Hi, the next product is for distribution warehouses that can't find people to stack boxes any more. We need a six-axis handling arm on its own floor stand, with a vacuum gripper and a depth camera, that takes cartons off a belt and builds pallets. Plan on 600 a year. It carries 80 kg on the wrist, gripper included, with the load's centre up to 200 mm ahead of the flange. Cartons weigh up to 30 kg and the smallest top is 400 x 300 mm, picked out of a level layer. With the gripper facing down, it must work 1.8 m out from the stand's centre, from 300 mm above the floor up to 1.8 m. Pallets stand all round it, so it has to face any direction. I want 400 cartons an hour, each set down within 2 mm.

Sites give us 700 x 700 mm of floor, three-phase 200 V at about 4 kW average, and air at 6 bar. The whole thing, without the control cabinet (bought separately), must stay under 900 kg so their forklifts can place it. Customers bring their own tools too, so the wrist flange is ISO 9409-1-80-6-M8. Cardboard dust gets everywhere. If the control loses it at full speed and full load, the three big axes must still be stopped mechanically, and nothing may drop when the power goes.

Factory cost should be under €30,000 for arm, stand and gripper. We're a foundry and machine shop: heat treatment and tooth grinding have to be sent out, and there's no money for expensive permanent tooling.

# The design

**How high the shoulder stands, and how long the arm is**

The gripper's stack below the wrist centre comes first: 175 mm to the flange, 84 for a rotary feed-through, 98 for the gripper and 20 of foam, 377 in all. So the wrist centre must work from 677 to 2,177 mm above the floor, 1.8 m out.

I take a lower arm of 870 mm, a 210 mm rise at the elbow and a 1,025 mm forearm, which stretch to 870 + √(210² + 1,025²) = 1,916 mm. Bolted to the floor, with its shoulder at 540 mm, this arm would get only 1.32 m out at the top of the stack. On a 1,100 mm pedestal the shoulder stands at 1,640 mm, and the ends of the range become alike. The shoulder also sits 320 mm ahead of the swivel axis. Without that offset the low corner would be 1.66 m out, which is short. With it I get 1.98 m low down and 2.16 m at the top.

**What 80 kg asks of each joint**

The worst hold is everything stretched level, with the load's centre 2.29 m from the shoulder: 80 × 9.81 × 2.29 = 1,800 N m. My estimated link masses (100, 74, 48 and 10 kg, going outward) add about 1,930, so the shoulder holds 3,730 N m. A 35 N m servo on a 159:1 reducer gives 35 × 159 × 0.8 = 4,450, and I rate the axis at 4,400. The alternative is a 15 N m motor, which gives 1,900, with a balancer for the rest. That is another assembly to make and service behind the arm, so I take the larger motor.

The elbow holds about 1,480 N m. Its reducer allows 1,600, and a 15 N m motor at 156:1 gives 1,870. For the load alone, the bend axis holds 80 × 9.81 × 0.375 = 294 N m of its 435.

The elbow's thin margin decides where the wrist motors go. Bend and turn motors at the wrist would weigh 12.3 kg and add 12.3 × 9.81 × 1.05 = 127 N m, which uses up the margin. So all three wrist motors stand at the back of the elbow housing, and two tubes, one inside the other, carry bend and turn through a slim forearm.

Axes 1 to 4 have cycloidal reducers. A planetary box with 3 arc minutes of play would by itself move the wrist 2 mm at 2.24 m. The last two axes have strain-wave units, which are small enough for the wrist. All are bought, and their own bearings carry the links, with one more ball bearing opposite the bend reducer. Every motor has a spring-applied brake, so the arm itself doesn't sink when the power goes.

The cost aim keeps the motors to three sizes: swivel and elbow share one, in two windings, and the three wrist axes another.

**Iron near the floor, aluminium further out**

Base and turret are sand-cast iron, grey and ductile, since weight there adds nothing to the torque that a joint must hold. From the lower arm outward the castings are A356. The lower-arm casting is about 45 kg. In iron with the same walls it would be 119, which puts 74 × 9.81 × 0.435 = 316 N m more on the shoulder. With the elbow housing and forearm in iron too, the shoulder has nothing left.

At 600 a year sand patterns suit the budget, and dies don't. Sand asks for draft, cores that can be held and shaken out, and about 4 mm of stock on machined faces. The hollow lower arm therefore has three core windows, closed by bought cup plugs. T6 treatment is sent out. The forearm's thinnest stretch is the neck, 86 mm outside and 68 inside. It sees about 750 N m, or 750,000 / 38,000 = 20 MPa.

The pedestal is welded from 355.6 x 10 mm pipe. A static 4.7 kN m tilts its top by 0.15 mrad, or 0.3 mm at the wrist. The top plate is welded to a short column head first and machined on that, so nobody has to set a metre-high weldment on a mill. Eight M20 anchors hold the floor plate.

**Gears in the wrist**

At the fork each tube ends in a mitre pair, and three spur gears under a cover take the drive forward to the bend axis. A belt would be quieter. At peak, though, it would pull nearly 600 N on a 36 mm pulley, and a belt wide enough for that, with its tensioner, doesn't fit under the cover. Both trains use the same three gears. The gears are 16MnCr5 with hobbed or milled teeth; case-hardening and the grinding or lapping after it are sent out. Each mitre is set by a ring chosen at assembly, so the castings need no fine depth tolerance.

**Facing every direction, and stopping there**

A fixed peg against a fixed block can't allow ±180°, because the two have width. So a dog on the turret pushes a slider along a rod in the base, 29 mm each way, and the stop comes just under a degree past the software limit. A soft steel sleeve, 35 mm across with a 2.5 mm wall, stands on each end of the slider. It bears the drive's 26 kN at 26,000 / 255 = 102 MPa, bending aside. In a runaway it should fold at about 355 × 255 = 90 kN, and over 45 mm that takes 4.05 kJ. Then it is renewed. Shoulder and elbow have cast blocks that meet rubber-covered posts or a buffer.

The swivel motor stands 118 mm behind its axis and drives through a 22:96 spur pair. On the axis it would block the way for the cables. They rise through a fixed tube and twist over 545 mm, or 330° per metre, on lines rated for 360. Then they loop past shoulder and elbow outside the arm. Nothing electric runs through the forearm. Air, valve and camera lines lie in a conduit above it, as a separate pack with plugs at both ends, because the wrist loop wears first. The rotary feed-through lets axis 6 make a full turn each way.

**Holding a carton**

The gripper housing is an extruded 6063 profile with five vacuum grooves and a bay for the ejector. One modest die replaces milling 342 mm of deep channels from solid. The foam has 45 openings of 924 mm² each. At 0.6 bar, fully covered, they pull 0.06 × 41,600 = 2,500 N. A 30 kg carton lifted at 1 g needs 590. Each opening has a 1 mm restrictor, so uncovered ones leak little.

**Building and servicing it**

Turret, swivel reducer, cable tube and base go together first, then the shoulder, lower arm and elbow. The shafts are set on their splines in the open, and the forearm slides over them. The wrist is built on the bench and pushed on. The arm is wired on its own foot and hoisted onto the pedestal last. Grease nipples, vents and oil plugs can be reached from outside.

**Check against the brief**

- 80 kg, 200 mm ahead of the flange: not shown yet. Held still, the elbow is tightest, at 1,480 of 1,600 N m, and under a tenth is too little on estimated masses. Forearm and wrist must be weighed and the sum repeated. In motion the controller limits acceleration to protect the main bearings of axes 1 and 4.
- Working space: met, 1.98 m at the lowest height. All directions: met, ±180°.
- 400 cartons an hour: to be tested. I reckon 8.2 s a carton, of the 9 there are: two swings of 2 s with the slower swivel motor, four vertical moves of 0.8 s and 1 s for gripping and releasing.
- 2 mm placing: to be tested.
- 400 x 300 mm carton in a level layer: met. The gripper is 381 x 270 mm over its screw heads. The camera overhangs the carton by 24 mm on one side, 66 mm above the foam's face, so a much taller neighbour there is in the way.
- Grip on real, leaky cardboard: to be tested.
- Floor: met, 580 mm square of 700. Mass: met, an estimated 780 kg of 900. The air tank is in neither figure; its place and weight must still be checked.
- Flange: met, six M8 on 80 mm round a 50 mm pilot. 200 V and 6 bar air: met, they feed the motors' amplifiers and the ejector as they are. 4 kW average: to be tested.
- Dust: to be tested. Lip seals, O-rings and gaskets close the gears and bearings, but the stop slider's pocket lies open under the turret, where dust can settle on the rod. It needs a cover or wipers, which aren't in the model yet.
- Runaway: missed at shoulder and elbow, to be tested at the swivel. The swivel's sleeve takes 4.05 kJ. With the elbow's motor there, the loaded arm would bring an estimated 4.1, and a motor that still drives adds 26 kN × 45 mm = 1.2 kJ, so the sleeve would fall 1.25 kJ short. Longer sleeves would put the pocket's lug over two of the foot's screws, so the swivel has a motor of the same size wound for two thirds of the speed, which leaves 4.1 × (2/3)² + 1.2 = 3.0 kJ. The dog also pushes 31.5 mm above the rod's axis, so the sleeve may fold unevenly. A crush test with the push off the axis has to confirm that the sleeve takes this. Even the drive's own push could add 26,000 × 31.5 / 1,940 = 420 MPa of bending, past the steel's 355; how much of it the rod takes must be worked out. Shoulder and elbow: at full speed the outstretched 80 kg alone bring the shoulder 0.5 × 80 × 5.6² = 1,250 J, on rubber 8 mm thick. That means at least 156 kN, 203 mm from the axis, or 31.7 kN m, and the swivel's bearings take 17.6 in a stop. The elbow's 630 J make 12.6 kN m, mostly through axis 4's bearings, which take 4.9. Both need stops with a far longer stroke, sized for the whole arm's energy.
- Nothing drops without power: missed for a held carton. The gripper stores no vacuum, so a valve that shuts without current would let the carton go at once. The ejector's valve therefore stays open without current, and 24 V shuts it to release. But the compressor may stop too, and then the carton can still fall. The supply needs an air tank behind a non-return valve; the tank's size has to be worked out from the ejector's air use and the time it takes to get the carton down. The arm has brakes on all six axes, to be tested under load.
- €30,000: not costed; the parts list must be priced before release. Shared motors and gears, sand patterns, the extruded housing and laser-cut brackets serve it.

The model below doesn't have the air tank and its non-return valve. They hold up its release, since they protect people near the arm. So do the stops of shoulder and elbow.

design.py (build123d, millimetres) builds the pieces and their assembly, and ends with product, the parts list, where each made piece names the folder of its shop programs. Its other words: bodies: what moves as one, the first standing still; joins: how the copies of a body hold; joints: a tree, each at 0 in the pose drawn; stops: copies that meet at the end of a range; couples: gears, screws, belts and cables; followers: pushed along until they touch; order: each copy with the way it comes from, and how far; show: about six seconds of the product at work; stands: false if it is held, hung or bolted down; mounted: what a wall, door or bench holds; yearly: how many are made in a year; spec: the ratings, loads, sizes and flows of such a product; drives: what moves each axis; tools: tool points with their payload; harnesses: wires and cables with their ends, holds and runs, cut to length; tolerances: datums, sizes and fits that matter, by piece. Part 1 of 5:

FILE: design.py
"""Six-axis 80 kg handling arm on a welded pedestal, with a vacuum area gripper.

Each link is drawn in its own frame: x forward, y to the arm's left, z up, the origin on its axis.
"""

import math
from bisect import bisect
from collections import namedtuple
from functools import cache
from itertools import accumulate

from build123d import *


# ---------------------------------------------------------------- axes
PEDESTAL_H = 1100
SHOULDER_X, SHOULDER_Z = 320, 540
LOWER_ARM, ELBOW_RISE, FOREARM, FLANGE_X = 870, 210, 1025, 175
POSE = {"swivel": -30, "shoulder": 13, "elbow": -49.5, "roll": 84, "bend": 61, "turn": 66}
RANGE = {"swivel": (-180, 180), "shoulder": (-105, 155), "elbow": (-86, 110), "roll": (-205, 205), "bend": (-125, 125), "turn": (-360, 360)}

# ---------------------------------------------------------------- shop standards
STOCK = 4  # left on cast faces that are machined
DRAFT, END_DRAFT = 2, 1.2
LEAD_IN, RECESS_R = 0.5, 8.5
RAMP = (1.5, 2.6)  # across and along: the 30 degree lead-in of whatever a seal or a spline is pushed over
PRESSURE_ANGLE, BACKLASH, SPLINE_PLAY = 20, 0.12, 0.04
SLIP, PRESS = 0.04, 0.03  # a spigot is so much under its seat, a pressed journal so much over
DOWEL_FLOAT = 0.5  # beside a spigot, a dowel has so much room toward the axis and away from it
SEAT_PLAY = 0.06  # the cycloidal reducers' seats are too large to bore, and are milled so much over the bought spigots
PITCH = {3: 0.5, 4: 0.7, 5: 0.8, 6: 1, 8: 1.25, 10: 1.5, 12: 1.75, 16: 2, 20: 2.5}
CLEAR = {3: 3.4, 4: 4.5, 5: 5.5, 6: 6.6, 8: 9, 10: 11, 12: 13.5, 16: 18, 20: 24}
HEAD = {3: (5.5, 2.5), 4: (7, 3), 5: (8.5, 4), 6: (10, 5), 8: (13, 6), 10: (16, 8), 12: (18, 10), 16: (24, 14), 20: (30, 17)}  # ISO 4762: head, key
DRILL_POINT = 140
FRONT, REAR, LEFT, RIGHT, UP, DOWN = (1, 0, 0), (-1, 0, 0), (0, 1, 0), (0, -1, 0), (0, 0, 1), (0, 0, -1)

Bolts = namedtuple("Bolts", "size count pcd start", defaults=[0])
# Steps along z: (diameter, where it ends). cone: the first is a mitre gear; ramps: the edges (diameter, z) that have one; clip: a circlip's groove (diameter, from, to).
Turned = namedtuple("Turned", "start outside inside cone ramps clip", defaults=[(), None, (), None])
Cut = namedtuple("Cut", "name kind d depth way spots")  # a machined feature that opens toward way at each spot
Spur = namedtuple("Spur", "module teeth start end play", defaults=[BACKLASH])
Mitre = namedtuple("Mitre", "module teeth start end")  # start and end count from the cone's apex
Key = namedtuple("Key", "width height length sunk")  # DIN 6885

# ---------------------------------------------------------------- bought drives
# Servo motors: the flange lies on z = 0, the shaft points to +z, the plugs to +x.
Servo = namedtuple("Servo", "frame corner stack brake cap cap_d spigot bolts flange collar shaft shaft_end key plug")
LARGE_SERVO = Servo(180, 230, 160, 45, 55, 96, 114.3, Bolts(12, 4, 200, 45), 18, 8, 35, 62, Key(10, 8, 40, 5), 40)
MEDIUM_SERVO = Servo(150, 190, 155, 45, 55, 76, 130, Bolts(10, 4, 165, 45), 15, 10, 28, 55, Key(8, 7, 32, 4), 40)
SMALL_SERVO = Servo(100, 134, 112, 32, 36, 66, 95, Bolts(6, 4, 115, 45), 10, 24, 19, 58, Key(6, 6, 25, 3.5), 17)
# Reducers: the case's flange seats on z = 0 with its spigot below; the output face looks up, at height out. One dowel clocks it to its link.
Reducer = namedtuple("Reducer", "od flange spigot depth nose out out_d case_bolts out_bolts dowel bore ratio")
SWIVEL_RV = Reducer(347, 25, 300, 28, 300, 72, 260, Bolts(12, 12, 324, 15), Bolts(16, 9, 200), Bolts(12, 1, 200, 180), 66, 34.86)
SHOULDER_RV = Reducer(325, 30, 284, 62, 282, 70, 250, Bolts(12, 16, 304, 11.25), Bolts(16, 12, 200, 15), Bolts(12, 1, 200, 180), 60, 159)
ELBOW_RV = Reducer(238, 25, 202, 40, 200, 65, 176, Bolts(10, 12, 220, 15), Bolts(12, 12, 138, 15), Bolts(12, 1, 138, 180), 50, 156)
ROLL_RV = Reducer(250, 15, 210, 48, 212, 24, 199, Bolts(10, 14, 233), Bolts(12, 9, 142), Bolts(12, 1, 142, 180), 71, 36.75)
BEND_HD = Reducer(156, 14, 127, 26, 70, 30, 96, Bolts(8, 8, 142), Bolts(8, 8, 54, 22.5), Bolts(6, 1, 80, 180), 0, 100)
TURN_HD = Reducer(140, 10, 90, 24, 104, 29, 80, Bolts(6, 12, 127, 15), Bolts(8, 8, 35), Bolts(6, 1, 64, 180), 14, 80)

# ---------------------------------------------------------------- end stops and zero holes
OVERRUN = 1  # axes 1 to 3 meet their buffers so many degrees past their range
POST_D, POST_END, BUFFER_D, BUFFER_L, BLOCK_R = 40, 132, 56, 34, 18  # a cast post in a rubber sleeve, and the blocks that strike it
# Axis 1: the turret's dog pushes a slider along a rod, which gives the axis a full turn. A steel sleeve on each end of the slider meets the wall of its pocket.
DOG_R, DOG_D, DOG_L, DOG_Z = 196, 30, 53, 238
SLIDER_Y, SLIDER_Z, SLIDER_L, SLIDER_W, SLIDER_H = -186, 214, 44, 45, 42
HORN_L, HORN_W, HORN_H = 22, 31, 18
ROD_HOLE, CRUSH_D, CRUSH_WALL, CRUSH_L, CRUSH_SUNK, STOP_PRESS = 25, 35, 2.5, 68, 4, 0.06
SLIDER_TRAVEL = round((HORN_L + DOG_D) / 2 + DOG_R * math.sin(math.radians(OVERRUN)))
ZERO_D, ZERO_DEPTH = 4, 6

# ---------------------------------------------------------------- threads for swivel hoist rings, which are taken off after the lift
HOIST_FACE = {12: 32, 16: 38}

# ---------------------------------------------------------------- pedestal
FLOOR_PLATE, FLOOR_T, ANCHOR_PITCH = 580, 20, 520
COLUMN_D, COLUMN_WALL = 355.6, 10
TOP_PLATE, TOP_T = 376, 28
GUSSETS, GUSSET_H, GUSSET_W, GUSSET_T = 8, 310, 52, 15
TIE_BAR_H, TIE_BAR_T, TIE_BAR_L, TIE_BAR_Z, TIE_BAR_BEARING = 24, 8, 170, 970, 40
HEAD_H = 200  # the top plate is machined on this short end of the column, which is then butt-welded on
COLUMN_H = PEDESTAL_H - FLOOR_T - HEAD_H - TOP_T

# ---------------------------------------------------------------- base
FOOT, FOOT_T, FOOT_PITCH, FOOT_BULGE, DOWEL_PITCH = 375, 36, 335, 200, 260
BASE_H, BASE_R, BASE_TOP_R, BASE_WALL = 232, 188, 163, 16
DECK_UNDER, DECK_TOP = 178, 205
PANEL_X, PANEL_Z, PANEL_W, PANEL_H, PANEL_T = 204, 108, 190, 152, 4
WINDOW_W, WINDOW_H = 154, 120

# ---------------------------------------------------------------- turret
SKIRT_Z, DISC_R, DISC_TOP = 255, 193, 348
RELIEF_AT, RELIEF_R, RELIEF_SLOPE = (0, -144, 322), 35, 18  # a hollow in the disc's right edge, falling to the rear
GEAR_ROOF, GEAR_SPIGOT = 336, 321
SWIVEL_SEAT = DECK_TOP + SWIVEL_RV.out
SWIVEL_GEAR, SWIVEL_PINION = Spur(2, 96, 0, 18), Spur(2, 22, 82, 104)
SWIVEL_MOTOR = (-SWIVEL_GEAR.module * (SWIVEL_GEAR.teeth + SWIVEL_PINION.teeth) / 2, 0, 412)
SHOULDER_R = 193
SHOULDER_SEAT = (SHOULDER_X, -75, SHOULDER_Z)
SHOULDER_MOTOR = (SHOULDER_X, 20, SHOULDER_Z)

# ---------------------------------------------------------------- lower arm
ARM_FACE, ARM_WALL, ARM_PARTING = -140, 15, 55  # y of the hubs' inner faces
HUB_FLOOR, PAD_H = 30, 148  # outward from those faces
# Along the arm, back edge, front edge, inner face, outer face, fullness.
ARM_ROWS = [(-195, -195, 195, 6, 96, 6), (20, -193, 193, 6, 104, 6), (130, -172, 150, 6, 124, 5), (230, -139, 106, 8, 138, 5), (340, -106, 91, 8, 142, 5),
            (520, -102, 88, 8, 140, 5), (700, -121, 96, 6, 124, 5), (820, -123, 118, 6, 100, 5.5), (992, -122, 122, 6, 88, 6)]
ARM_ROOM = [(112, -176, 157, 6, 120, 5), *ARM_ROWS[3:7], (800, -122, 112, 6, 104, 5)]
ARM_CLAMP = (0, ARM_FACE - PAD_H, 590)  # it parts the harness's loops over shoulder and elbow

# ---------------------------------------------------------------- elbow housing
ELBOW_R = 130
ELBOW_SEAT, ELBOW_MOTOR = (0, -80, 0), (0, -12, 0)
ROLL_SEAT, NOSE_R, BACK_X = 174, 127, 64
WRIST_GEAR, WRIST_PINION = Spur(2, 72, 0, 14), Spur(2, 45, 0, 14)  # axis 5
ROLL_GEAR, ROLL_PINION = Spur(2, 91, 0, 14), Spur(2, 26, 0, 14)  # axis 4, at the same centres
WRIST_CENTRES, WRIST_SPLAY = WRIST_GEAR.module * (WRIST_GEAR.teeth + WRIST_PINION.teeth) / 2, 27
LOBE_Y, LOBE_Z = WRIST_CENTRES * math.sin(math.radians(WRIST_SPLAY)), ELBOW_RISE + WRIST_CENTRES * math.cos(math.radians(WRIST_SPLAY))
WRIST_MOTORS = {"roll": (BACK_X, LOBE_Y, LOBE_Z), "bend": (BACK_X, -LOBE_Y, LOBE_Z), "turn": (BACK_X, 0, ELBOW_RISE)}
CROWN_X, CROWN_Z = 102, 390  # the pad that carries the hose rail

# ---------------------------------------------------------------- forearm and wrist; the wrist's sizes count from its centre
ROOT_X, ROOT_D, NECK_X, FORK_BACK = 218, 192, 566, 162
NECK_END = FOREARM - FORK_BACK
NECK_R, COLLAR_R, COLLAR_T = 43, 62, 12
ROOT_BOLTS, NECK_BOLTS, NECK_DOWELS = Bolts(8, 12, 175, 15), Bolts(8, 12, 106, 15), Bolts(6, 2, 106)
CROSS_GEAR, IDLER_GEAR, AXIS_GEAR = Spur(1.5, 30, 0, 18.5), Spur(1.5, 45, 0, 16), Spur(1.5, 24, 0, 18.5)  # a train under each cover
IDLER_X = AXIS_GEAR.module * (AXIS_GEAR.teeth + IDLER_GEAR.teeth) / 2
CROSS_X = IDLER_X + CROSS_GEAR.module * (IDLER_GEAR.teeth + CROSS_GEAR.teeth) / 2  # from the cross shafts to the bend axis
APEX = FOREARM - CROSS_X  # where the long shafts meet the cross shafts
CHEEK_IN, CHEEK_OUT, CHEEK_TAIL_R = 52, 68, 46
CHEEK_WAY, CHEEK_R = {"bend": LEFT, "turn": RIGHT}, {"bend": 95, "turn": 75}
COVER_DEPTH, GEAR_AT = {"bend": 53, "turn": 36}, {"bend": 91, "turn": 74}
GASKET_T, GASKET_SQUEEZE = 1, 0.85
CARTRIDGE_D, TRUNNION_D = 52, 74
TRUNNION_BOLTS = Bolts(6, 6, 90)
BODY_R, BODY_LEFT, BODY_RIGHT, TURN_SEAT = 60, 41, 50, 128
LARGE_MITRE, SMALL_MITRE = Mitre(2, 24, 19.5, 26), Mitre(2, 16, 12, 18)


# ================================================================ sketches and features


def frame(at, way, across=None):
    """The plane at a point whose z looks along way."""
    return Plane(at, x_dir=across or (UP if abs(way[0] * way[1]) > 1e-6 else LEFT if way[0] else FRONT), z_dir=way)


def polar(radius, angle, centre=(0, 0)):
    return centre[0] + radius * math.cos(math.radians(angle)), centre[1] + radius * math.sin(math.radians(angle))


def spots(at, way, points):
    """Points of that plane, in the piece's coordinates."""
    return [tuple(frame(at, way).from_local_coords(p)) for p in points]


def circle_of(bolts, at=(0, 0, 0), way=UP):
    return spots(at, way, [polar(bolts.pcd / 2, bolts.start + 360 * k / bolts.count) for k in range(bolts.count)])


def corners(width, height):
    return [(i * width / 2, j * height / 2) for i, j in ((1, 1), (-1, 1), (-1, -1), (1, -1))]


def shifted(point, way, distance):
    return tuple(p + w * distance for p, w in zip(point, way))


def wrap(circles, grow=0):
    """The face inside a band drawn anticlockwise round circles (x, y, radius)."""
    circles = [(x, y, r + grow) for x, y, r in circles]
    pairs = list(zip(circles, circles[1:] + circles[:1]))
    normals = [math.degrees(math.atan2(b[1] - a[1], b[0] - a[0]) - math.acos((a[2] - b[2]) / math.dist(a[:2], b[:2]))) for a, b in pairs]
    edges = []
    for k, (a, b) in enumerate(pairs):
        sweep = (normals[k] - normals[k - 1]) % 360
        edges.append(Edge.make_three_point_arc(*(polar(a[2], normals[k - 1] + sweep * f, a) for f in (0, 0.5, 1))))
        edges.append(Edge.make_line(polar(a[2], normals[k], a), polar(b[2], normals[k], b)))
    return Face(Wire(edges))


def outline(points):
    """The face inside corners (x, y) or (x, y, radius)."""
    face = Face(Wire.make_polygon([p[:2] for p in points]))
    for x, y, radius in (p for p in points if len(p) == 3):
        face = face.fillet_2d(radius, [face.vertices().sort_by_distance((x, y, 0))[0]])
    return face


def oblong(width, height, radius, at=(0, 0)):
    return wrap([(at[0] + x, at[1] + y, radius) for x, y in corners(width - 2 * radius, height - 2 * radius)])


def disc(d, at=(0, 0)):
    return Face(Wire.make_circle(d / 2, Plane((*at, 0))))


def spin(points, plane=Plane.XY, mode=Mode.ADD):
    """Revolves corners (radius, height[, fillet]) about the plane's z."""
    return revolve(plane * (Plane.XZ * outline(points)), Axis(plane.origin, plane.z_dir), mode=mode)


def prism(face, start, end, plane=Plane.XY, mode=Mode.ADD):
    return extrude(plane.offset(start) * face, end - start, dir=plane.z_dir, mode=mode)


def drafted(circles, levels, plane=Plane.XY, edges=(0, 0), mode=Mode.ADD):
    """A cast block: the wrapped circles, grown at each level (height, growth), with radii on its first and last edge."""
    block = Solid.make_loft([plane.offset(z) * wrap(circles, grow).outer_wire() for z, grow in levels], ruled=True)
    for radius, (z, _) in zip(edges, (levels[0], levels[-1])):
        if radius:
            block = block.fillet(radius, [e for e in block.edges() if abs(plane.to_local_coords(e.center()).Z - z) < 1e-3])
    return add(block, mode=mode)


def draft_ends(start, end, reach, way, pull):
    """Drafts the two end faces across way from the parting, so that they lie at start and end where they are reach from it."""
    lean = reach * math.tan(math.radians(END_DRAFT))
    sides = [(start, -reach), (start - lean, 0), (start, reach), (end, reach), (end + lean, 0), (end, -reach)]
    prism(outline(sides), -700, 700, Plane((0, 0, 0), x_dir=way, z_dir=Vector(way).cross(Vector(pull))), Mode.INTERSECT)


def flowing(sections, plane=Plane.XY, mode=Mode.ADD):
    """A smooth loft through wrapped circles: (height, circles)."""
    return loft([plane.offset(z) * wrap(circles) for z, circles in sections], mode=mode)


def tap_drill(size):
    return round(size - PITCH[size] + 0.01, 1)


def ream_drill(size):
    return round(size - (0.1 if size < 5 else 0.2 if size <= 13 else 0.5), 1)


def drilled_depth(cut):
    """How deep the drill's full diameter goes under a tap or a reamer."""
    return cut.depth + (3 * PITCH[cut.d] if cut.kind == "tap" else 1 if cut.kind == "ream" else 0)


def cutter(cut):
    """What one feature takes away, with its mouth on z = 0."""
    with BuildPart() as tool:
        if cut.kind == "face":  # an open face, depth being the stock on it
            prism(outline(corners(*cut.d)) if isinstance(cut.d, tuple) else disc(cut.d), 0, cut.depth)
        elif cut.kind == "spotface":  # a round face sunk between walls
            prism(disc(cut.d), 0, cut.depth)
        elif cut.kind == "backface":  # behind a flange, for its screw heads
            prism(disc(cut.d + 60) - disc(cut.d), -cut.depth, 0)
        elif cut.kind == "spigot":  # what stands round it goes
            spin([(cut.d / 2 - LEAD_IN, 0), (cut.d / 2, -LEAD_IN), (cut.d / 2, -cut.depth), (cut.d / 2 + 30, -cut.depth), (cut.d / 2 + 30, 0)])
        elif cut.kind in ("slot", "dowel slot"):
            half = (cut.d[0] - cut.d[1]) / 2
            ends = [(half, 0), (-half, 0)] if half > 0 else [(0, half), (0, -half)]
            prism(wrap([(*end, min(cut.d) / 2) for end in ends]), -cut.depth, 0)
        elif cut.kind == "recess":
            prism(oblong(*cut.d, RECESS_R), -cut.depth, 0)
        elif cut.kind in ("seat", "mouth"):  # H7, with a lead-in; mouth: the far end of a seat that goes through
            spin([(0, 0), (cut.d / 2 + LEAD_IN, 0), (cut.d / 2, -LEAD_IN), (cut.d / 2, -cut.depth), (0, -cut.depth)])
        elif cut.kind == "gland":  # a seat that an O-ring is pushed into
            spin([(0, 0), (cut.d / 2 + RAMP[0], 0), (cut.d / 2, -RAMP[1]), (cut.d / 2, -cut.depth), (0, -cut.depth)])
        else:
            prism(disc(cut.d), -cut.depth, 0)
        if cut.kind in ("drill", "tap", "ream"):
            r = {"drill": cut.d, "ream": ream_drill(cut.d)}.get(cut.kind, 0) / 2 or tap_drill(cut.d) / 2
            floor = -drilled_depth(cut)
            spin([(0, 0), (r, 0), (r, floor), (0, floor - r / math.tan(math.radians(DRILL_POINT / 2)))])
    return tool.part


def machine(cuts):
    """Takes a list of machined features off the piece in hand."""
    for cut in cuts:
        tool = cutter(cut)
        add([frame(spot, cut.way).location * tool for spot in cut.spots], mode=Mode.SUBTRACT, clean=False)


def tapped(name, bolts, depth, at, way):
    return Cut(name, "tap", bolts.size, depth, way, circle_of(bolts, at, way))


def cleared(name, bolts, depth, at, way):
    return Cut(name, "drill", CLEAR[bolts.size], depth, way, circle_of(bolts, at, way))


def reamed(name, pins, depth, at, way):
    return Cut(name, "ream", pins.size, depth, way, circle_of(pins, at, way))


def dowel_hole(unit, at, way):
    return reamed("output dowel", unit.dowel, unit.dowel.size + 1, at, way)


def dowel_slot(pins, at, way, depth=None):
    """It points at the axis: the spigot centres the piece, and the dowel only clocks it"""
    width = pins.size + SLIP
    return Cut("dowel slot", "dowel slot", (width + 2 * DOWEL_FLOAT, width), depth or pins.size + 1, way, circle_of(pins, at, way))


def zero_hole(at, way):
    """One of a pair across a joint: the two pins of the mastering gauge enter them when the axis stands at zero."""
    return Cut("zero hole", "ream", ZERO_D, ZERO_DEPTH, way, [at])


def port(name, size, wall, at, way, stock=4):
    """A spot face and a hole, tapped through a wall, for a nipple or a plug."""
    return [Cut(f"{name} face", "spotface", size + 10, stock, way, [at]), Cut(name, "tap", size, wall, way, [at])]


def stop_post(at, root):
    """A lug on a link's rim, in its side view, with a post that reaches over to the lower arm."""
    drafted([(*at, POST_D / 2 + 10), (*root, 26)], [(-12, -1), (0, 0), (60, -2)], SIDE, edges=(4, 4))
    spin([(0, 1), (POST_D / 2 + 7, 1), (POST_D / 2 + STOCK, POST_END + STOCK, 3), (0, POST_END + STOCK)], frame((at[0], 0, at[1]), RIGHT))


def post_cuts(at):
    end = [(at[0], -POST_END, at[1])]
    return [Cut("end of the stop post", "spotface", POST_D + 12, STOCK, RIGHT, end), Cut("stop post", "spigot", POST_D, BUFFER_L, RIGHT, end)]


def stop_block(axis, post, radius, turned):
    """The middle of the block, in the lower arm's plane, that a post (radius, angle) meets once it has turned so far against the arm."""
    apart = math.degrees(math.acos((post[0] ** 2 + radius ** 2 - (BUFFER_D / 2 + BLOCK_R + 1) ** 2) / (2 * post[0] * radius)))
    return polar(radius, post[1] + turned + math.copysign(OVERRUN + apart, turned) - 90, (axis, 0))


def edge_break(piece, d, z):
    return RAMP if (d, z) in piece.ramps else (LEAD_IN, LEAD_IN)


def stepped(piece, steps, side):
    """Corners (radius, z) along a turned outside (side 1) or bore (-1), with a lead-in on each open edge."""
    radii = [d / 2 for d, _ in steps]
    ends = [piece.start, *(z for _, z in steps)]
    points = []
    for k, r in enumerate(radii):
        for neighbour, z, way in ((k - 1, ends[k], 1), (k + 1, ends[k + 1], -1)):
            across, along = edge_break(piece, 2 * r, z)
            is_open = r and (not 0 <= neighbour < len(radii) or side * (r - radii[neighbour]) > 1.5 * LEAD_IN)
            points += [(r - side * across, z), (r, z + way * along)][::way] if is_open else [(r, z)]
    return points


def mitre_cone(gear):
    """Corners of a mitre gear's face cone and back cone."""
    pitch, rise = gear.module * gear.teeth / 2, gear.module / math.sqrt(2)
    return [(gear.start * (pitch + rise) / (pitch - rise), gear.start), (pitch + rise, pitch - rise), (2 * pitch - gear.end, gear.end)]


def turned_corners(piece):
    """The outside and the bore, each with z rising."""
    outside = stepped(piece, piece.outside, 1)
    if piece.cone:
        outside[:4] = mitre_cone(piece.cone)
    return outside, stepped(piece, piece.inside or [(0, piece.outside[-1][1])], -1)


def turn(piece, plane=Plane.XY, mode=Mode.ADD):
    outside, bore = turned_corners(piece)
    spin(outside + bore[::-1], plane, mode)
    if piece.clip:
        prism(disc(2 * piece.clip[0]) - disc(piece.clip[0]), *piece.clip[1:], plane, Mode.SUBTRACT)


# ---------------------------------------------------------------- sculpted bodies


def section(x, y0, y1, z0, z1, power, mid, slope):
    """The outline across X at x: y0 to y1 wide at height mid, z0 to z1 high. Both halves lean in from mid by slope, the draft."""
    y, half, edges = (y0 + y1) / 2, (y1 - y0) / 2, []
    for high in (z1 - mid, z0 - mid):
        lean = min(slope * abs(high), 0.6 * half)
        turns = [k * math.pi / 400 for k in range(401)]
        rise = [abs(math.sin(t)) ** (2 / power) if 0 < k < 400 else 0 for k, t in enumerate(turns)]
        fine = [Vector(x, y + (half - lean * r) * math.copysign(abs(math.cos(t)) ** (2 / power), math.cos(t)), mid + high * r) for t, r in zip(turns, rise)]
        run = [0, *accumulate((b - a).length for a, b in zip(fine, fine[1:]))]
        marks = [(bisect(run, s := run[-1] * k / 12) - 1, s) for k in range(1, 12)]
        points = [fine[0], *(fine[i] + (fine[i + 1] - fine[i]) * ((s - run[i]) / (run[i + 1] - run[i])) for i, s in marks), fine[-1]]
        ways = [Vector(0, -lean, way * high).normalized() * (run[-1] / 12) for way in (1, -1)]
        edges.append(Edge.make_spline(points, ways, parameters=list(range(13)), scale=False))
    return Wire(edges)


def closing(row, depth, how):
    """Rows that close an end over depth: as a "barrel" about z, or "flat" with an edge of that radius."""
    x, y0, y1, z0, z1, power, mid = row
    y, rows = (y0 + y1) / 2, []
    for f in (0.12, 0.2, 0.3, 0.4, 0.5, 0.6, 0.7, 0.8, 0.87, 0.93, 0.97, 0.99, 1):
        fy, fz, edge = (f, 1 - (1 - f) ** 4 * 1.3, 0) if how == "barrel" else (1, 1, abs(depth) * (1 - f))
        rows.append((x + depth * (1 - math.sqrt(1 - f * f)), y + (y0 - y) * fy + edge, y + (y1 - y) * fy - edge,
                     mid + (z0 - mid) * fz + edge, mid + (z1 - mid) * fz - edge, power, mid))
    return rows


def evened(rows):
    """Rows at even steps, on curves that pass through the given ones and never overshoot them."""
    steps = [math.hypot(b[0] - a[0], max(abs(v - u) for u, v in zip(a[1:5], b[1:5]))) for a, b in zip(rows, rows[1:])]
    rates = [[(v - u) / h for u, v in zip(a, b)] for a, b, h in zip(rows, rows[1:], steps)]
    slopes = [rates[0], *([2 * p * q / (p + q) if p * q > 0 else 0 for p, q in zip(a, b)] for a, b in zip(rates, rates[1:])), rates[-1]]
    out, count = [], min(max(round(sum(steps) / 20), 12), 36)
    for i in range(count):
        s, k = i * sum(steps) / (count - 1), 0
        while k < len(steps) - 1 and s > steps[k]:
            s, k = s - steps[k], k + 1
        t, h = s / steps[k], steps[k]
        out.append([(1 + 2 * t) * (1 - t) ** 2 * a + t * (1 - t) ** 2 * h * p + t * t * (3 - 2 * t) * b + t * t * (t - 1) * h * q
                    for a, b, p, q in zip(rows[k], rows[k + 1], slopes[k], slopes[k + 1])])
    return out


def sculpt(rows, mid, plane, start=None, end=None, mode=Mode.ADD):
    """A smooth body along the plane's x through rows (x, y0, y1, z0, z1, fullness), parted and drafted at height mid."""
    rows = [(*row, mid) for row in rows]
    if start:
        rows = closing(rows[0], *start) + rows[1:]
    if end:
        rows = rows[:-1] + closing(rows[-1], -end[0], end[1])[::-1]
    rows = evened(rows)
    near = [(rows[max(k - 1, 0)], rows[min(k + 1, len(rows) - 1)]) for k in range(len(rows))]
    steep = [min(math.hypot(1, max(abs(b[1] - a[1]), abs(b[2] - a[2])) / (b[0] - a[0])), 4) for a, b in near]
    return add(Solid.make_loft([plane * section(*row, math.tan(math.radians(DRAFT)) * s) for row, s in zip(rows, steep)]), mode=mode)


SIDE = Plane.XZ  # a link's side view: x forward, y up; its z looks to the arm's right
ALONG = frame((0, 0, 0), FRONT)  # a cross-section: x to the left, y up; its z looks forward
UPRIGHT = Plane((0, 0, 0), x_dir=UP, z_dir=LEFT)  # for rows that rise: x up, y forward, z to the left


# ================================================================ pedestal

ANCHORS = [(i * ANCHOR_PITCH / 2, j * ANCHOR_PITCH / 2) for i in (-1, 0, 1) for j in (-1, 0, 1) if i or j]
FOOT_HOLES = corners(FOOT_PITCH, FOOT_PITCH)
FOOT_DOWELS = [(x, 170) for x in (-DOWEL_PITCH / 2, DOWEL_PITCH / 2)]
VENT_D = 80  # in both plates
TOP_PLATE_CUTS = [
    Cut("mounting face", "face", (TOP_PLATE + 10, TOP_PLATE / 2 + 10), 2, UP, [(0, k * TOP_PLATE / 4, TOP_T) for k in (1, -1)]),
    Cut("base screws", "tap", 16, TOP_T + 4, UP, spots((0, 0, TOP_T), UP, FOOT_HOLES)),
    Cut("dowels", "ream", 12, 18, UP, spots((0, 0, TOP_T), UP, FOOT_DOWELS)),
]


def make_floor_plate():
    with BuildPart() as plate:
        with BuildSketch():
            RectangleRounded(FLOOR_PLATE, FLOOR_PLATE, 15)
            Circle(VENT_D / 2, mode=Mode.SUBTRACT)
            with Locations(ANCHORS):
                Circle(CLEAR[20] / 2, mode=Mode.SUBTRACT)
        extrude(amount=FLOOR_T)
    return plate.part


def column_pipe(length):
    with BuildPart() as column:  # the butt weld is ground flush, and its bevel isn't drawn
        with BuildSketch():
            Circle(COLUMN_D / 2)
            Circle(COLUMN_D / 2 - COLUMN_WALL, mode=Mode.SUBTRACT)
        extrude(amount=length)
    return column.part


def make_column():
    return column_pipe(COLUMN_H)


def make_column_head():
    return column_pipe(HEAD_H)


def make_gusset():
    with BuildPart() as gusset:  # its heel is cut back to clear the column's weld
        prism(outline([(12, 0), (GUSSET_W, 0), (GUSSET_W, GUSSET_H - 45, 30), (15, GUSSET_H, 10), (0, GUSSET_H), (0, 12)]), 0, GUSSET_T)
    return gusset.part


def make_tie_bar():
    end, gap = TIE_BAR_L / 2, TIE_BAR_L / 2 - 15
    with BuildPart() as bar:  # the supply cables are strapped to it
        prism(outline([(0, -end), (TIE_BAR_H, -end, 10), (TIE_BAR_H, end, 10), (0, end), (0, gap), (12, gap, 4), (12, -gap, 4), (0, -gap)]), 0, TIE_BAR_T)
    return bar.part


def top_plate_outline():
    return oblong(TOP_PLATE, TOP_PLATE, 24) - disc(VENT_D)


def make_top_plate():
    with BuildPart() as plate:
        prism(top_plate_outline(), 0, TOP_T)
        machine(TOP_PLATE_CUTS)
    return plate.part


# ================================================================ base

PANEL_WAYS = (REAR, RIGHT)  # connector plate, battery cover
PANEL_SCREWS = corners(PANEL_W - 16, PANEL_H - 16)
TUBE_FLANGE_D, TUBE_FLANGE_T = 84, 4
HANGER_SCREWS, EARTH_SCREW = [(-54, 48), (-36, 48)], (-55, -45)
POCKET_L, POCKET_W, POCKET_FLOOR = SLIDER_L + 2 * (SLIDER_TRAVEL + CRUSH_L), 53, SLIDER_Z - SLIDER_H / 2 - 1  # the stop's pocket and its lug
LUG_END, LUG_SIDE, LUG_UNDER, LUG_TOP = 30, 14, 186, 235
LUG_X, LUG_Y = POCKET_L / 2 + LUG_END, SLIDER_Y - POCKET_W / 2 - LUG_SIDE
ROD_SCREWS = [(k * (LUG_X - LUG_END / 2), SLIDER_Y, LUG_TOP) for k in (1, -1)]
# New grease is pumped in on the turret, passes down through the reducer, and drives the old out at this drain
GREASE_HOLE, BASE_DRAIN = (68, -32), (161, -32, (DECK_UNDER + DECK_TOP) / 2)
BASE_HOISTS = [(k * 170, k * 132) for k in (1, -1)]  # tapped through, so that the bare base is lifted either way up
BASE_CUTS = [
    Cut("foot", "face", (2 * FOOT_BULGE + 30, FOOT_BULGE + 30), STOCK + 2, DOWN, [(0, k * (FOOT_BULGE + 20) / 2, 0) for k in (1, -1)]),
    Cut("foot screws", "drill", CLEAR[16], FOOT_T + 3, DOWN, [(x, y, 0) for x, y in FOOT_HOLES]),
    Cut("dowels", "ream", 12, FOOT_T + 3, DOWN, [(x, y, 0) for x, y in FOOT_DOWELS]),
    Cut("underside of the deck", "spotface", 232, STOCK, DOWN, [(0, 0, DECK_UNDER)]),
    Cut("hanger and earth screws", "tap", 6, 14, DOWN, [(x, y, DECK_UNDER) for x, y in (*HANGER_SCREWS, EARTH_SCREW)]),
    Cut("room for the reducer's case", "spotface", SWIVEL_RV.nose + 4, LUG_TOP - DECK_TOP - 3, UP, [(0, 0, DECK_TOP + 5)]),
    Cut("carrier seat", "seat", SWIVEL_RV.out_d, 5, UP, [(0, 0, DECK_TOP + 5)]),
    Cut("cable tube seat", "seat", TUBE_FLANGE_D, TUBE_FLANGE_T, UP, [(0, 0, DECK_TOP)]),
    cleared("carrier screws", SWIVEL_RV.out_bolts, DECK_TOP - DECK_UNDER + 1, (0, 0, DECK_TOP), UP),
    dowel_slot(SWIVEL_RV.dowel, (0, 0, DECK_TOP), UP),
    Cut("pocket for the stop", "recess", (POCKET_L, POCKET_W), LUG_TOP - POCKET_FLOOR, UP, [(0, SLIDER_Y, LUG_TOP)]),
    Cut("set screws of the stop rod", "tap", 5, 12, UP, ROD_SCREWS),
    *(Cut("stop rod", "drill", ROD_HOLE, LUG_END + 2, way, [shifted((0, SLIDER_Y, SLIDER_Z), way, LUG_X + 1)]) for way in (FRONT, REAR)),
    Cut("grease way", "drill", tap_drill(10), DECK_TOP - BASE_DRAIN[2] + 1, UP, [(*GREASE_HOLE, DECK_TOP)]),
    Cut("grease way", "drill", tap_drill(10), BASE_DRAIN[0] - GREASE_HOLE[0] + 5, FRONT, [BASE_DRAIN]),
    *port("grease drain", 10, 13, BASE_DRAIN, FRONT, 8),
    Cut("hoist ring faces", "counterbore", HOIST_FACE[12], 4, UP, [(x, y, FOOT_T + 2) for x, y in BASE_HOISTS]),
    Cut("hoist rings", "tap", 12, FOOT_T + 5, DOWN, [(x, y, 0) for x, y in BASE_HOISTS]),
    zero_hole((-BASE_TOP_R - 2, 0, BASE_H - 12), REAR),
    Cut("foot screw faces", "counterbore", 32, 4, UP, [(x, y, FOOT_T + 2) for x, y in FOOT_HOLES]),
    *(Cut("panel face", "face", (PANEL_W + 40, top + 6), 6, way, [shifted((0, 0, top / 2 - 3), way, PANEL_X)]) for way, top in zip(PANEL_WAYS, (DECK_TOP, LUG_UNDER - 1))),
    *(Cut("panel screws", "tap", 5, 11, way, spots(shifted((0, 0, PANEL_Z), way, PANEL_X), way, PANEL_SCREWS)) for way in PANEL_WAYS),
]


def lug_outline():
    side = [(LUG_X - 20, LUG_Y + 20, 20), (LUG_X - 20, -40, 10)]
    return side + [(-x, y, r) for x, y, r in side[::-1]]


@cache
def base_casting():
    foot = [circle for x, y in corners(FOOT - 48, FOOT - 48) for circle in ((0, 0, FOOT_BULGE), (x, y, 24))]
    with BuildPart() as base:
        drafted(foot, [(-STOCK, 0.5), (FOOT_T, -1)], edges=(0, 4))
        spin([(0, 10), (BASE_R + 2, 10), (BASE_TOP_R, BASE_H, 4), (0, BASE_H)])
        fillet(base.edges(Select.NEW), 6)
        for way in PANEL_WAYS:
            box = [(PANEL_X - 63 + x, y, 8) for x, y in corners(120, PANEL_W)]
            drafted(box, [(-STOCK, 0.6), (PANEL_Z + PANEL_H / 2 + 4, -3.2)], Plane((0, 0, 0), x_dir=way, z_dir=UP), edges=(0, 3))
        drafted(lug_outline(), [(LUG_UNDER, 0.8), (LUG_TOP, -0.8)], edges=(0, 3))
        spin([(0, DECK_TOP + 9), (SWIVEL_RV.nose / 2 - 4, DECK_TOP + 9, 4), (SWIVEL_RV.nose / 2 - 2, LUG_TOP), (0, LUG_TOP)], mode=Mode.SUBTRACT)
        pocket = [(x, SLIDER_Y + y, 8) for x, y in corners(POCKET_L - 2 * STOCK - 16, POCKET_W - 2 * STOCK - 16)]
        drafted(pocket, [(POCKET_FLOOR + STOCK, -1.5), (LUG_TOP, 0)], edges=(4, 0), mode=Mode.SUBTRACT)
    return base.part


@cache
def base_core():  # the hollow inside
    with BuildPart() as core:
        spin([(0, -STOCK), (BASE_R - BASE_WALL + 3, -STOCK), (BASE_TOP_R - BASE_WALL + 6, DECK_UNDER + 3, 12), (120, DECK_UNDER + 3), (114, DECK_UNDER - STOCK),
              (36, DECK_UNDER - STOCK, 8), (35, DECK_TOP + 9), (0, DECK_TOP + 9)])
        for way in PANEL_WAYS:
            prism(oblong(WINDOW_W, WINDOW_H, 14), 100, PANEL_X + 12, frame((0, 0, PANEL_Z), way))
    return core.part


def make_base():
    with BuildPart() as base:
        add(base_casting())
        add(base_core(), mode=Mode.SUBTRACT)
        machine(BASE_CUTS)
    return base.part


# ================================================================ turret


def motor_seat(motor, flange, reducer, seat):
    """Bored through from the reducer's side, in line with the reducer's seat."""
    floor = shifted(seat, LEFT, reducer.depth + 1)
    return [Cut("motor seat", "seat", motor.spigot, flange[1] - floor[1] + 1, RIGHT, [floor]), Cut("motor seat", "mouth", motor.spigot, 6, LEFT, [flange])]


SHOULDER_POST = (203, 24)  # radius and angle about axis 2
SHOULDER_LUG = polar(*SHOULDER_POST, (SHOULDER_X, SHOULDER_Z))
# Pads for the three harness shelves, and the foot of the outrigger that leads the harness under the lower arm.
SHELF_PADS = [((SWIVEL_MOTOR[0], 78, 388), LEFT), ((SWIVEL_MOTOR[0] - 78, 0, 346), REAR), ((-50, -DISC_R - 9, 285), RIGHT)]
SHELF_SCREWS, SHELF_TILTS = [(-13, 0), (13, 0)], (0, -52, 0)
OUTRIGGER_AT, OUTRIGGER_TILT = (217, SHOULDER_SEAT[1], 315), 55
OUTRIGGER_SCREWS = [polar(x, OUTRIGGER_TILT) for x, _ in SHELF_SCREWS]
MAST_AT = (-8, -68, DISC_TOP - 5)  # between the screws of the harness mast
TURRET_GREASE = [((40, -85, DISC_TOP - 5), UP), ((SHOULDER_X, SHOULDER_MOTOR[1], SHOULDER_Z + 104), LEFT)]
SWIVEL_VENT = (10, 90, DISC_TOP - 5)
DOG_BOSS = 28  # from the dog's axis to the boss's outer face
# The arm hangs level from these three, with the lower arm 12 degrees forward, the forearm straight down and the gripper turned forward.
TURRET_HOISTS = {12: [(48, k * 122, DISC_TOP - 6) for k in (1, -1)], 16: [(SHOULDER_X, -18, SHOULDER_Z + SHOULDER_R - 3)]}
TURRET_POCKETS = [([(166, 378, 26), (134, 520, 11), (100, 378, 20)], 2), ([(262, 346, 23), (318, 352, 9), (222, 372, 16)], 2),
                  ([(186, 376, 22), (160, 545, 9), (116, 382, 20)], -20)]
MOTOR_BOSS = [(57, 0), (55, 57), (-55, 57), (-57, 0), (-55, -74), (55, -74)]  # wider on the right, where the jaws hold it
HEEL_ROWS = [(300, 70, 186, -112, 112, 3), (345, 64, 200, -92, 98, 3), (400, 88, 210, -60, 76, 3), (500, 135, 215, -30, 52, 3)]
TURRET_CUTS = [
    Cut("skirt", "face", 2 * DOG_R + 2 * DOG_BOSS + 16, STOCK + 2, DOWN, [(0, 0, SKIRT_Z)]),
    Cut("room for the reducer's flange", "pocket", SWIVEL_RV.od + 3, SWIVEL_SEAT - SKIRT_Z, DOWN, [(0, 0, SKIRT_Z)]),
    Cut("swivel reducer seat", "gland", SWIVEL_RV.spigot + SEAT_PLAY, SWIVEL_RV.depth + 2, DOWN, [(0, 0, SWIVEL_SEAT)]),
    Cut("end of the bearing spigot", "spotface", 112, STOCK, DOWN, [(0, 0, GEAR_SPIGOT)]),
    Cut("bearing spigot", "spigot", 100 - SLIP / 2, 12, DOWN, [(0, 0, GEAR_SPIGOT)]),
    Cut("seal seat", "seat", 80, 8.5, DOWN, [(0, 0, GEAR_SPIGOT)]),
    Cut("way for the cable tube", "pocket", 64, 20, DOWN, [(0, 0, GEAR_SPIGOT + 8.5)]),
    tapped("swivel reducer screws", SWIVEL_RV.case_bolts, 23, (0, 0, SWIVEL_SEAT), DOWN),
    Cut("stop dog", "seat", DOG_D, DOG_Z + DOG_L - SKIRT_Z, DOWN, [(0, DOG_R, SKIRT_Z)]),
    Cut("swivel motor face", "face", (170, 204), STOCK + 3, UP, [SWIVEL_MOTOR]),
    Cut("swivel motor seat", "seat", MEDIUM_SERVO.spigot, 6, UP, [SWIVEL_MOTOR]),
    tapped("swivel motor screws", MEDIUM_SERVO.bolts, 18, SWIVEL_MOTOR, UP),
    Cut("faces for nipple and vent", "spotface", 20, 8, UP, [TURRET_GREASE[0][0], SWIVEL_VENT]),
    Cut("grease ways", "drill", tap_drill(6), 14, UP, [TURRET_GREASE[0][0], SWIVEL_VENT]),
    Cut("grease vent", "tap", 6, 10, UP, [SWIVEL_VENT]),
    Cut("mast face", "spotface", 66, 8, UP, [shifted(MAST_AT, FRONT, 12)]),
    Cut("mast screws", "tap", 6, 10, UP, [shifted(MAST_AT, LEFT, y) for y, _ in SHELF_SCREWS]),
    *(cut for size, points in TURRET_HOISTS.items() for cut in (
        Cut("hoist ring face", "spotface", HOIST_FACE[size], 6, UP, points),
        Cut("hoist ring", "tap", size, 1.5 * size + 3, UP, points))),
    Cut("rear shelf face", "slot", (24, 110), 94, UP, [(SHELF_PADS[1][0][0] - 12, 0, SWIVEL_MOTOR[2])]),
    *post_cuts(SHOULDER_LUG),
    Cut("shoulder reducer face", "spotface", SHOULDER_RV.od + 9, STOCK, RIGHT, [SHOULDER_SEAT]),
    Cut("shoulder reducer seat", "gland", SHOULDER_RV.spigot + SEAT_PLAY, SHOULDER_RV.depth + 1, RIGHT, [SHOULDER_SEAT]),
    tapped("shoulder reducer screws", SHOULDER_RV.case_bolts, 23, SHOULDER_SEAT, RIGHT),
    Cut("outrigger face", "spotface", 94, 28, RIGHT, [OUTRIGGER_AT]),
    Cut("outrigger screws", "tap", 8, 16, RIGHT, spots(OUTRIGGER_AT, RIGHT, OUTRIGGER_SCREWS)),
    Cut("shoulder motor face", "spotface", LARGE_SERVO.corner + 4, STOCK + 6, LEFT, [SHOULDER_MOTOR]),
    *motor_seat(LARGE_SERVO, SHOULDER_MOTOR, SHOULDER_RV, SHOULDER_SEAT),
    tapped("shoulder motor screws", LARGE_SERVO.bolts, 21, SHOULDER_MOTOR, LEFT),
    Cut("grease way", "drill", tap_drill(6), 34, LEFT, [TURRET_GREASE[1][0]]),
    *(Cut("grease nipple", "tap", 6, 10, way, [at]) for at, way in TURRET_GREASE),
    *(Cut("shelf face", "spotface", 84, 7, way, [at]) for at, way in SHELF_PADS if way != REAR),
    *(Cut("shelf screws", "tap", 6, 8.5, way, spots(at, way, [polar(x, tilt) for x, _ in SHELF_SCREWS])) for (at, way), tilt in zip(SHELF_PADS, SHELF_TILTS)),
    zero_hole((-DISC_R, 0, SKIRT_Z + 12), REAR),
    zero_hole((SHOULDER_X + SHOULDER_R - 2.5, -55, SHOULDER_Z), FRONT),
]


@cache
def turret_casting():
    axis, motor_x, back = (SHOULDER_X, SHOULDER_Z), SWIVEL_MOTOR[0], STOCK - SHOULDER_SEAT[1]
    cheek = [(*axis, SHOULDER_R), (102, 358, 56), (160, 322, 56)]
    with BuildPart() as turret:
        spin([(0, SKIRT_Z - 12), (DISC_R, SKIRT_Z - 12), (DISC_R, 298, 25), (152, DISC_TOP - 5, 25), (0, DISC_TOP + 5)])
        draft_ends(SKIRT_Z - 1.6, DISC_TOP - 4, 200, UP, LEFT)
        boss = [(motor_x + x, y, 24) for x, y in MOTOR_BOSS]
        drafted(boss, [(290, -20), (326, 0), (SWIVEL_MOTOR[2] + 8, 0)])
        draft_ends(0, SWIVEL_MOTOR[2] + 1, 200, UP, LEFT)
        drafted(cheek, [(-68, -44), (-46, -17), (-22, -3), (0, 0), (back, -4)], SIDE, edges=(8, 6))
        stop_post(SHOULDER_LUG, polar(165, 12, axis))
        (shelf_x, shelf_y, shelf_z), _ = SHELF_PADS[2]
        drafted([(shelf_x + x, shelf_z, 15) for x in (-16, 16)], [(160, 1.5), (STOCK - shelf_y, 0)], SIDE)
        # Leaning back, the lower arm dips into this hollow while its buffer gives.
        relief, (fall_x, fall_z) = [(0, DISC_R), (0, 0, RELIEF_R), polar(DISC_R, -DRAFT)], polar(-1, RELIEF_SLOPE)
        prism(outline(relief), -DISC_R, DISC_R, frame(RELIEF_AT, (fall_x, 0, fall_z), RIGHT), Mode.SUBTRACT)
        dog_boss = [(-26, SKIRT_Z + 2, 5), (26, SKIRT_Z + 2, 5), (20, DOG_Z + DOG_L + 2, 10), (-20, DOG_Z + DOG_L + 2, 10)]
        drafted(dog_boss, [(-DOG_R - DOG_BOSS, 0), (-174, 1.6)], SIDE, edges=(4, 0))
        # The heel spreads the shoulder's load into the disc.
        sculpt(HEEL_ROWS, 0, UPRIGHT)
        # Recess for the shoulder motor and its plugs; pocket for the reducer.
        drafted([(*axis, 128), (290, 406, 58)], [(-SHOULDER_MOTOR[1] - STOCK, 0), (-110, 9)], SIDE, edges=(6, 0), mode=Mode.SUBTRACT)
        seat, floor = SHOULDER_RV.spigot / 2 - STOCK, STOCK - SHOULDER_RV.depth - 1
        spin([(0, 6), (seat, 6), (seat - 2, floor - 15, 5), (118, floor - 15, 5), (110, floor - 6, 5), (0, floor - 6)], frame(SHOULDER_SEAT, RIGHT), Mode.SUBTRACT)
        # Pockets from both sides leave a web with ribs.
        for pocket, web in TURRET_POCKETS:
            drafted(pocket, [(web, 0), (math.copysign(120, web), 5)], SIDE, edges=(6, 0), mode=Mode.SUBTRACT)
    return turret.part


@cache
def turret_core():  # the hollow inside
    skirt, seat = SWIVEL_RV.od / 2 - 3, SWIVEL_RV.spigot / 2 - STOCK
    with BuildPart() as core:
        spin([(0, SKIRT_Z - 12), (skirt, SKIRT_Z - 12), (skirt, SWIVEL_SEAT - STOCK, 4), (seat, SWIVEL_SEAT - STOCK, 4), (seat, 303, 4), (106, 303, 4),
              (104, GEAR_ROOF, 4), (53, GEAR_ROOF, 2.5), (53, GEAR_SPIGOT - 3, 2), (0, GEAR_SPIGOT - 3)])
        spin([(0, 295), (34, 295), (34, 325), (54, 345, 10), (56, SWIVEL_MOTOR[2] + 8), (0, SWIVEL_MOTOR[2] + 8)], Plane((SWIVEL_MOTOR[0], 0, 0)))
        drafted([(90, 0, 26), (196, -6, 34)], [(312, 0), (GEAR_ROOF - 1, 0)], edges=(6, 6))
    return core.part


def make_turret():
    with BuildPart() as turret:
        add(turret_casting())
        add(turret_core(), mode=Mode.SUBTRACT)
        machine(TURRET_CUTS)
    return turret.part


# ================================================================ lower arm

ARM = Plane((0, ARM_FACE, 0), x_dir=UP, z_dir=RIGHT)  # x along the arm, y to the rear, z outward
ARM_HUBS = [(0, SHOULDER_RV, 152), (LOWER_ARM, ELBOW_RV, 88)]  # place, reducer, radius of the recess for its screws

ARM_WINDOWS = [(250, RIGHT, 135), (685, RIGHT, 120), (460, LEFT, 9)]  # place, side, face of its plug: the core is held and shaken out through these
WINDOW_R, CORE_PLUG_D = 27, 63
CLAMP_SCREWS = [(-33, 0), (33, 0)]
BUFFER_AT, BUFFER_H = (116, -120, 742), 30
ARM_PLUGS = [(x, ARM_FACE - 10, 246) for x in (8, 46)]  # two tapped holes for the user's fittings, with bright plugs
ELBOW_POST = (160, 138)  # radius and angle about axis 3
ELBOW_BLOCK = stop_block(LOWER_ARM, ELBOW_POST, ELBOW_POST[0], RANGE["elbow"][1])
SHOULDER_BLOCKS = [[stop_block(0, SHOULDER_POST, radius, limit + math.copysign(behind, limit)) for radius, behind in ((193, 0), (185, 18))] for limit in RANGE["shoulder"]]
ARM_CUTS = [
    *(cut for z, unit, _ in ARM_HUBS for cut in (
        Cut("hub face", "spotface", unit.out_d + 30, STOCK, LEFT, [(0, ARM_FACE, z)]),
        Cut("carrier seat", "seat", unit.out_d, 5, LEFT, [(0, ARM_FACE, z)]),
        cleared("carrier screws", unit.out_bolts, HUB_FLOOR, (0, ARM_FACE - 5, z), LEFT),
        dowel_slot(unit.dowel, (0, ARM_FACE - 5, z), LEFT),
        Cut("face for the screw heads", "spotface", unit.out_bolts.pcd + 2 * unit.out_bolts.size + 2, STOCK + 2, RIGHT, [(0, ARM_FACE - HUB_FLOOR, z)]),
        Cut("grease vent", "tap", 10, HUB_FLOOR, RIGHT, [(0, ARM_FACE - HUB_FLOOR, z)]))),
    Cut("clamp pad", "face", (110, 60), STOCK, RIGHT, [ARM_CLAMP]),
    Cut("clamp screws", "tap", 6, 13, RIGHT, spots(ARM_CLAMP, RIGHT, CLAMP_SCREWS)),
    *(cut for z, way, face in ARM_WINDOWS for cut in (
        Cut("mouth of the core window", "spotface", CORE_PLUG_D + 9, 12, way, [(0, ARM_FACE - face, z)]),
        Cut("core plug seat", "seat", CORE_PLUG_D, ARM_WALL + 3, way, [(0, ARM_FACE - face, z)]))),
    *(cut for at in ARM_PLUGS for cut in port("user's hole", 10, ARM_WALL + 2, at, LEFT)),
    Cut("buffer face", "slot", (24, 80), 38, LEFT, [(BUFFER_AT[0] + 12, BUFFER_AT[1] + 21, BUFFER_AT[2])]),
    Cut("buffer stud", "tap", 8, 22, FRONT, [BUFFER_AT]),
    zero_hole((194, ARM_FACE - ARM_PARTING, 0), FRONT),
    zero_hole((-123, ARM_FACE - ARM_PARTING, LOWER_ARM), REAR),
]


def arm_rows(rows, wall=0):
    return [(x, wall - front, -wall - back, inner + wall, outer - wall, power) for x, back, front, inner, outer, power in rows]


@cache
def lower_arm_casting():
    with BuildPart() as arm:
        sculpt(arm_rows(ARM_ROWS), ARM_PARTING, ARM, (ARM_ROWS[0][2], "barrel"), (ARM_ROWS[-1][2], "barrel"))
        for z, unit, recess in ARM_HUBS:
            hub, boss = frame((0, ARM_FACE, z), RIGHT), unit.out_d / 2 + 11
            spin([(0, -STOCK), (boss, -STOCK), (boss + 10, 26), (0, 26)], hub)
            spin([(0, HUB_FLOOR + STOCK), (recess, HUB_FLOOR + STOCK, 6), (recess + 10, 150), (0, 150)], hub, Mode.SUBTRACT)
        drafted([(ARM_CLAMP[2], y, 19) for y, _ in CLAMP_SCREWS], [(PAD_H - 32, 6), (PAD_H + STOCK, 0)], ARM)
        # One block carries the elbow's front buffer and is struck from behind by its post; two more meet the turret's post.
        block = [(BUFFER_AT[2] + x, y - BUFFER_AT[0], 12) for x, y in ((-5, 10), (5, 10), (5, 30))]
        drafted([*block, (*ELBOW_BLOCK, BLOCK_R)], [(-40, 0), (ARM_PARTING, 3.4), (ARM_PARTING + 20, 0)], ARM, edges=(4, 8))
        for ends in SHOULDER_BLOCKS:
            block = [(*end, BLOCK_R) for end in ends]
            drafted(block, [(-40, 0), (ARM_PARTING, 3.4), (ARM_PARTING + 20, 0)], ARM, edges=(4, 8))
    return arm.part


@cache
def lower_arm_core():  # the hollow inside
    with BuildPart() as core:
        sculpt(arm_rows(ARM_ROOM, ARM_WALL), ARM_PARTING, ARM, (14, "flat"), (14, "flat"))
        for z, _, recess in ARM_HUBS:
            spin([(0, 0), (recess + ARM_WALL - 3, 0), (recess + ARM_WALL + 10, 150), (0, 150)], frame((0, ARM_FACE, z), RIGHT), Mode.SUBTRACT)
        for z, way, _ in ARM_WINDOWS:
            reach = 125 if way == RIGHT else 85
            spin([(0, 0), (WINDOW_R + 3, 0), (WINDOW_R - 2, reach), (0, reach)], frame((0, ARM_FACE - ARM_PARTING, z), way))
    return core.part


def make_lower_arm():
    with BuildPart() as arm:
        add(lower_arm_casting())
        add(lower_arm_core(), mode=Mode.SUBTRACT)
        machine(ARM_CUTS)
    return arm.part


# ================================================================ elbow housing

ROLL_AXIS = frame((0, 0, ELBOW_RISE), FRONT)
CROWN = (CROWN_X, 0, CROWN_Z)
RAIL_SCREWS = [(-18, -42), (18, -42)]
ELBOW_NIPPLE, GREASE_WELL = (4 - ELBOW_R, -33, 0), (-86, ELBOW_SEAT[1] + ELBOW_RV.depth + 1, 0)
# The wrist's input gears and the roll reducer run in oil. It is filled up to the first plug with the forearm level, and drained at the second with the forearm upright
OIL_PLUGS = [(114, NOSE_R - 12, ELBOW_RISE), (92, LOBE_Y + 61.5, LOBE_Z)]
GEAR_BEARING_X = 82
STRIKE_Z = polar(math.hypot(BUFFER_AT[0] + BUFFER_H, BUFFER_AT[2] - LOWER_ARM),
                 math.degrees(math.atan2(BUFFER_AT[2] - LOWER_ARM, BUFFER_AT[0] + BUFFER_H)) - RANGE["elbow"][0] + OVERRUN)[1]  # the pad that meets the front buffer
ELBOW_CUTS = [
    *post_cuts(polar(*ELBOW_POST)),
    Cut("elbow reducer face", "spotface", ELBOW_RV.od + 28, STOCK, RIGHT, [ELBOW_SEAT]),
    Cut("elbow reducer seat", "gland", ELBOW_RV.spigot + SEAT_PLAY, ELBOW_RV.depth + 1, RIGHT, [ELBOW_SEAT]),
    tapped("elbow reducer screws", ELBOW_RV.case_bolts, 23, ELBOW_SEAT, RIGHT),
    Cut("grease well", "pocket", 26, 10, RIGHT, [GREASE_WELL]),
    Cut("elbow motor face", "spotface", MEDIUM_SERVO.corner + 4, STOCK + 6, LEFT, [ELBOW_MOTOR]),
    *motor_seat(MEDIUM_SERVO, ELBOW_MOTOR, ELBOW_RV, ELBOW_SEAT),
    tapped("elbow motor screws", MEDIUM_SERVO.bolts, 18, ELBOW_MOTOR, LEFT),
    Cut("nose", "face", 2 * NOSE_R + 30, STOCK + 5, FRONT, [(ROLL_SEAT, 0, ELBOW_RISE)]),
    Cut("roll reducer seat", "gland", ROLL_RV.spigot + SEAT_PLAY, ROLL_RV.depth + 2, FRONT, [(ROLL_SEAT, 0, ELBOW_RISE)]),
    Cut("face round the bearing", "spotface", 80, STOCK, FRONT, [(GEAR_BEARING_X, 0, ELBOW_RISE)]),
    Cut("bearing seat", "seat", 65, 7, FRONT, [(GEAR_BEARING_X, 0, ELBOW_RISE)]),
    Cut("way for the coupling", "pocket", 59, 6, FRONT, [(GEAR_BEARING_X - 7, 0, ELBOW_RISE)]),
    tapped("roll reducer screws", ROLL_RV.case_bolts, 22.5, (ROLL_SEAT, 0, ELBOW_RISE), FRONT),
    Cut("wrist motors' face", "face", (250, 236), STOCK + 5, REAR, [(BACK_X, 0, 274)]),
    Cut("wrist motor seats", "seat", SMALL_SERVO.spigot, 22, REAR, [WRIST_MOTORS["roll"], WRIST_MOTORS["bend"]]),
    Cut("turn motor seat", "seat", SMALL_SERVO.spigot, 6, REAR, [WRIST_MOTORS["turn"]]),
    Cut("wrist motor screws", "tap", SMALL_SERVO.bolts.size, 12, REAR, [p for at in WRIST_MOTORS.values() for p in circle_of(SMALL_SERVO.bolts, at, REAR)]),
    Cut("crown", "face", (80, 150), STOCK + 2, UP, [CROWN]),
    Cut("rail screws", "tap", 8, 15, UP, spots(CROWN, UP, RAIL_SCREWS)),
    Cut("grease way", "drill", tap_drill(6), GREASE_WELL[0] - ELBOW_NIPPLE[0] - 8, REAR, [ELBOW_NIPPLE]),
    *port("grease nipple", 6, 8, ELBOW_NIPPLE, REAR),
    *(cut for at in OIL_PLUGS for cut in port("oil plug", 10, 17, at, LEFT, 13)),
    zero_hole((2.5 - ELBOW_R, -62, 0), REAR),
    zero_hole((ROLL_SEAT - 38, NOSE_R, ELBOW_RISE), LEFT),
]


def gearbox_outline(shrink=0):
    """Round the three wrist motors, drawn in toward the roll axis by shrink."""
    y, z, r = LOBE_Y - 0.35 * shrink, LOBE_Z - shrink, 63 - 0.12 * shrink
    return [(0, ELBOW_RISE - 30, 28), (28, ELBOW_RISE - 28, 28), (y, z, r), (0, z + 3, r), (-y, z, r), (-28, ELBOW_RISE - 28, 28)]


@cache
def elbow_housing_casting():
    with BuildPart() as housing:
        spin([(0, 68), (56, 70), (102, 76, 14), (NOSE_R, 125, 30), (NOSE_R, ROLL_SEAT + 8), (0, ROLL_SEAT + 8)], ROLL_AXIS)
        prism(wrap(gearbox_outline()), BACK_X - 8, 132, ALONG)
        draft_ends(BACK_X - 3, ROLL_SEAT + 3, 130, FRONT, LEFT)
        drafted([(0, 0, ELBOW_R), (146, 112, 36), (112, 144, 30)], [(-42, -18), (-22, -3), (0, 0), (STOCK - ELBOW_SEAT[1], -4)], SIDE, edges=(6, 3))
        flowing([(132, gearbox_outline()), (141, gearbox_outline(5)), (152, gearbox_outline(28)), (170, gearbox_outline(75))], ALONG)
        drafted([(CROWN_X + x, CROWN_Z - 12 + z, 5) for x, z in corners(50, 22)], [(-64, 0), (0, 2), (56, 0)], SIDE, edges=(3, 3))
        stop_post(polar(*ELBOW_POST), polar(100, ELBOW_POST[1]))
        drafted([(x, STRIKE_Z + z, 8) for x, z in ((118, 8.5), (150, 8.5), (150, 42), (118, 42))], [(70, 2.2), (POST_END + STOCK, 0)], SIDE, edges=(0, 4))
        for pocket in ([(131, 34, 9), (139, 67, 13), (94, 92, 10)], [(82, 98, 9), (44, 122, 7)]):
            drafted(pocket, [(2, 0), (120, 3)], SIDE, edges=(5, 0), mode=Mode.SUBTRACT)
        drafted([(126, 34, 7), (135, 69, 10), (104, 84, 8)], [(-18, 0), (-120, 3)], SIDE, edges=(5, 0), mode=Mode.SUBTRACT)
        seat, recess = ELBOW_RV.spigot / 2 - STOCK, MEDIUM_SERVO.corner / 2 + 4
        spin([(0, 6), (seat, 6), (seat - 2, STOCK - ELBOW_RV.depth - 1, 5), (0, STOCK - ELBOW_RV.depth - 1)], frame(ELBOW_SEAT, RIGHT), Mode.SUBTRACT)
        spin([(0, STOCK), (recess, STOCK, 5), (recess + 3, 62), (0, 62)], frame(ELBOW_MOTOR, LEFT), Mode.SUBTRACT)
    return housing.part


@cache
def elbow_housing_core():  # the hollow inside
    seat = ROLL_RV.spigot / 2 - 3
    with BuildPart() as core:
        drafted([(0, ELBOW_RISE, 79), (0, LOBE_Z, 30)], [(84, 0), (128, 0)], ALONG, edges=(3, 3))
        drafted([(LOBE_Y, LOBE_Z, 52), (-LOBE_Y, LOBE_Z, 52)], [(83, 0), (127, 0)], ALONG, edges=(3, 3))
        for y in (LOBE_Y, -LOBE_Y):  # room for the pinions' end screws
            spin([(0, 120), (22, 120), (18, 137, 4), (0, 137)], frame((0, y, LOBE_Z), FRONT))
        spin([(0, BACK_X - 8), (25, BACK_X - 8), (25, 90), (76, 90), (seat, 104, 4), (seat, ROLL_SEAT + 10), (0, ROLL_SEAT + 10)], ROLL_AXIS)
    return core.part


def make_elbow_housing():
    with BuildPart() as housing:
        add(elbow_housing_casting())
        add(elbow_housing_core(), mode=Mode.SUBTRACT)
        machine(ELBOW_CUTS)
    return housing.part


# ================================================================ forearm and wrist castings

ROOT_SPIGOT, NECK_SPIGOT, SPIGOT_L = 120, 76, 4
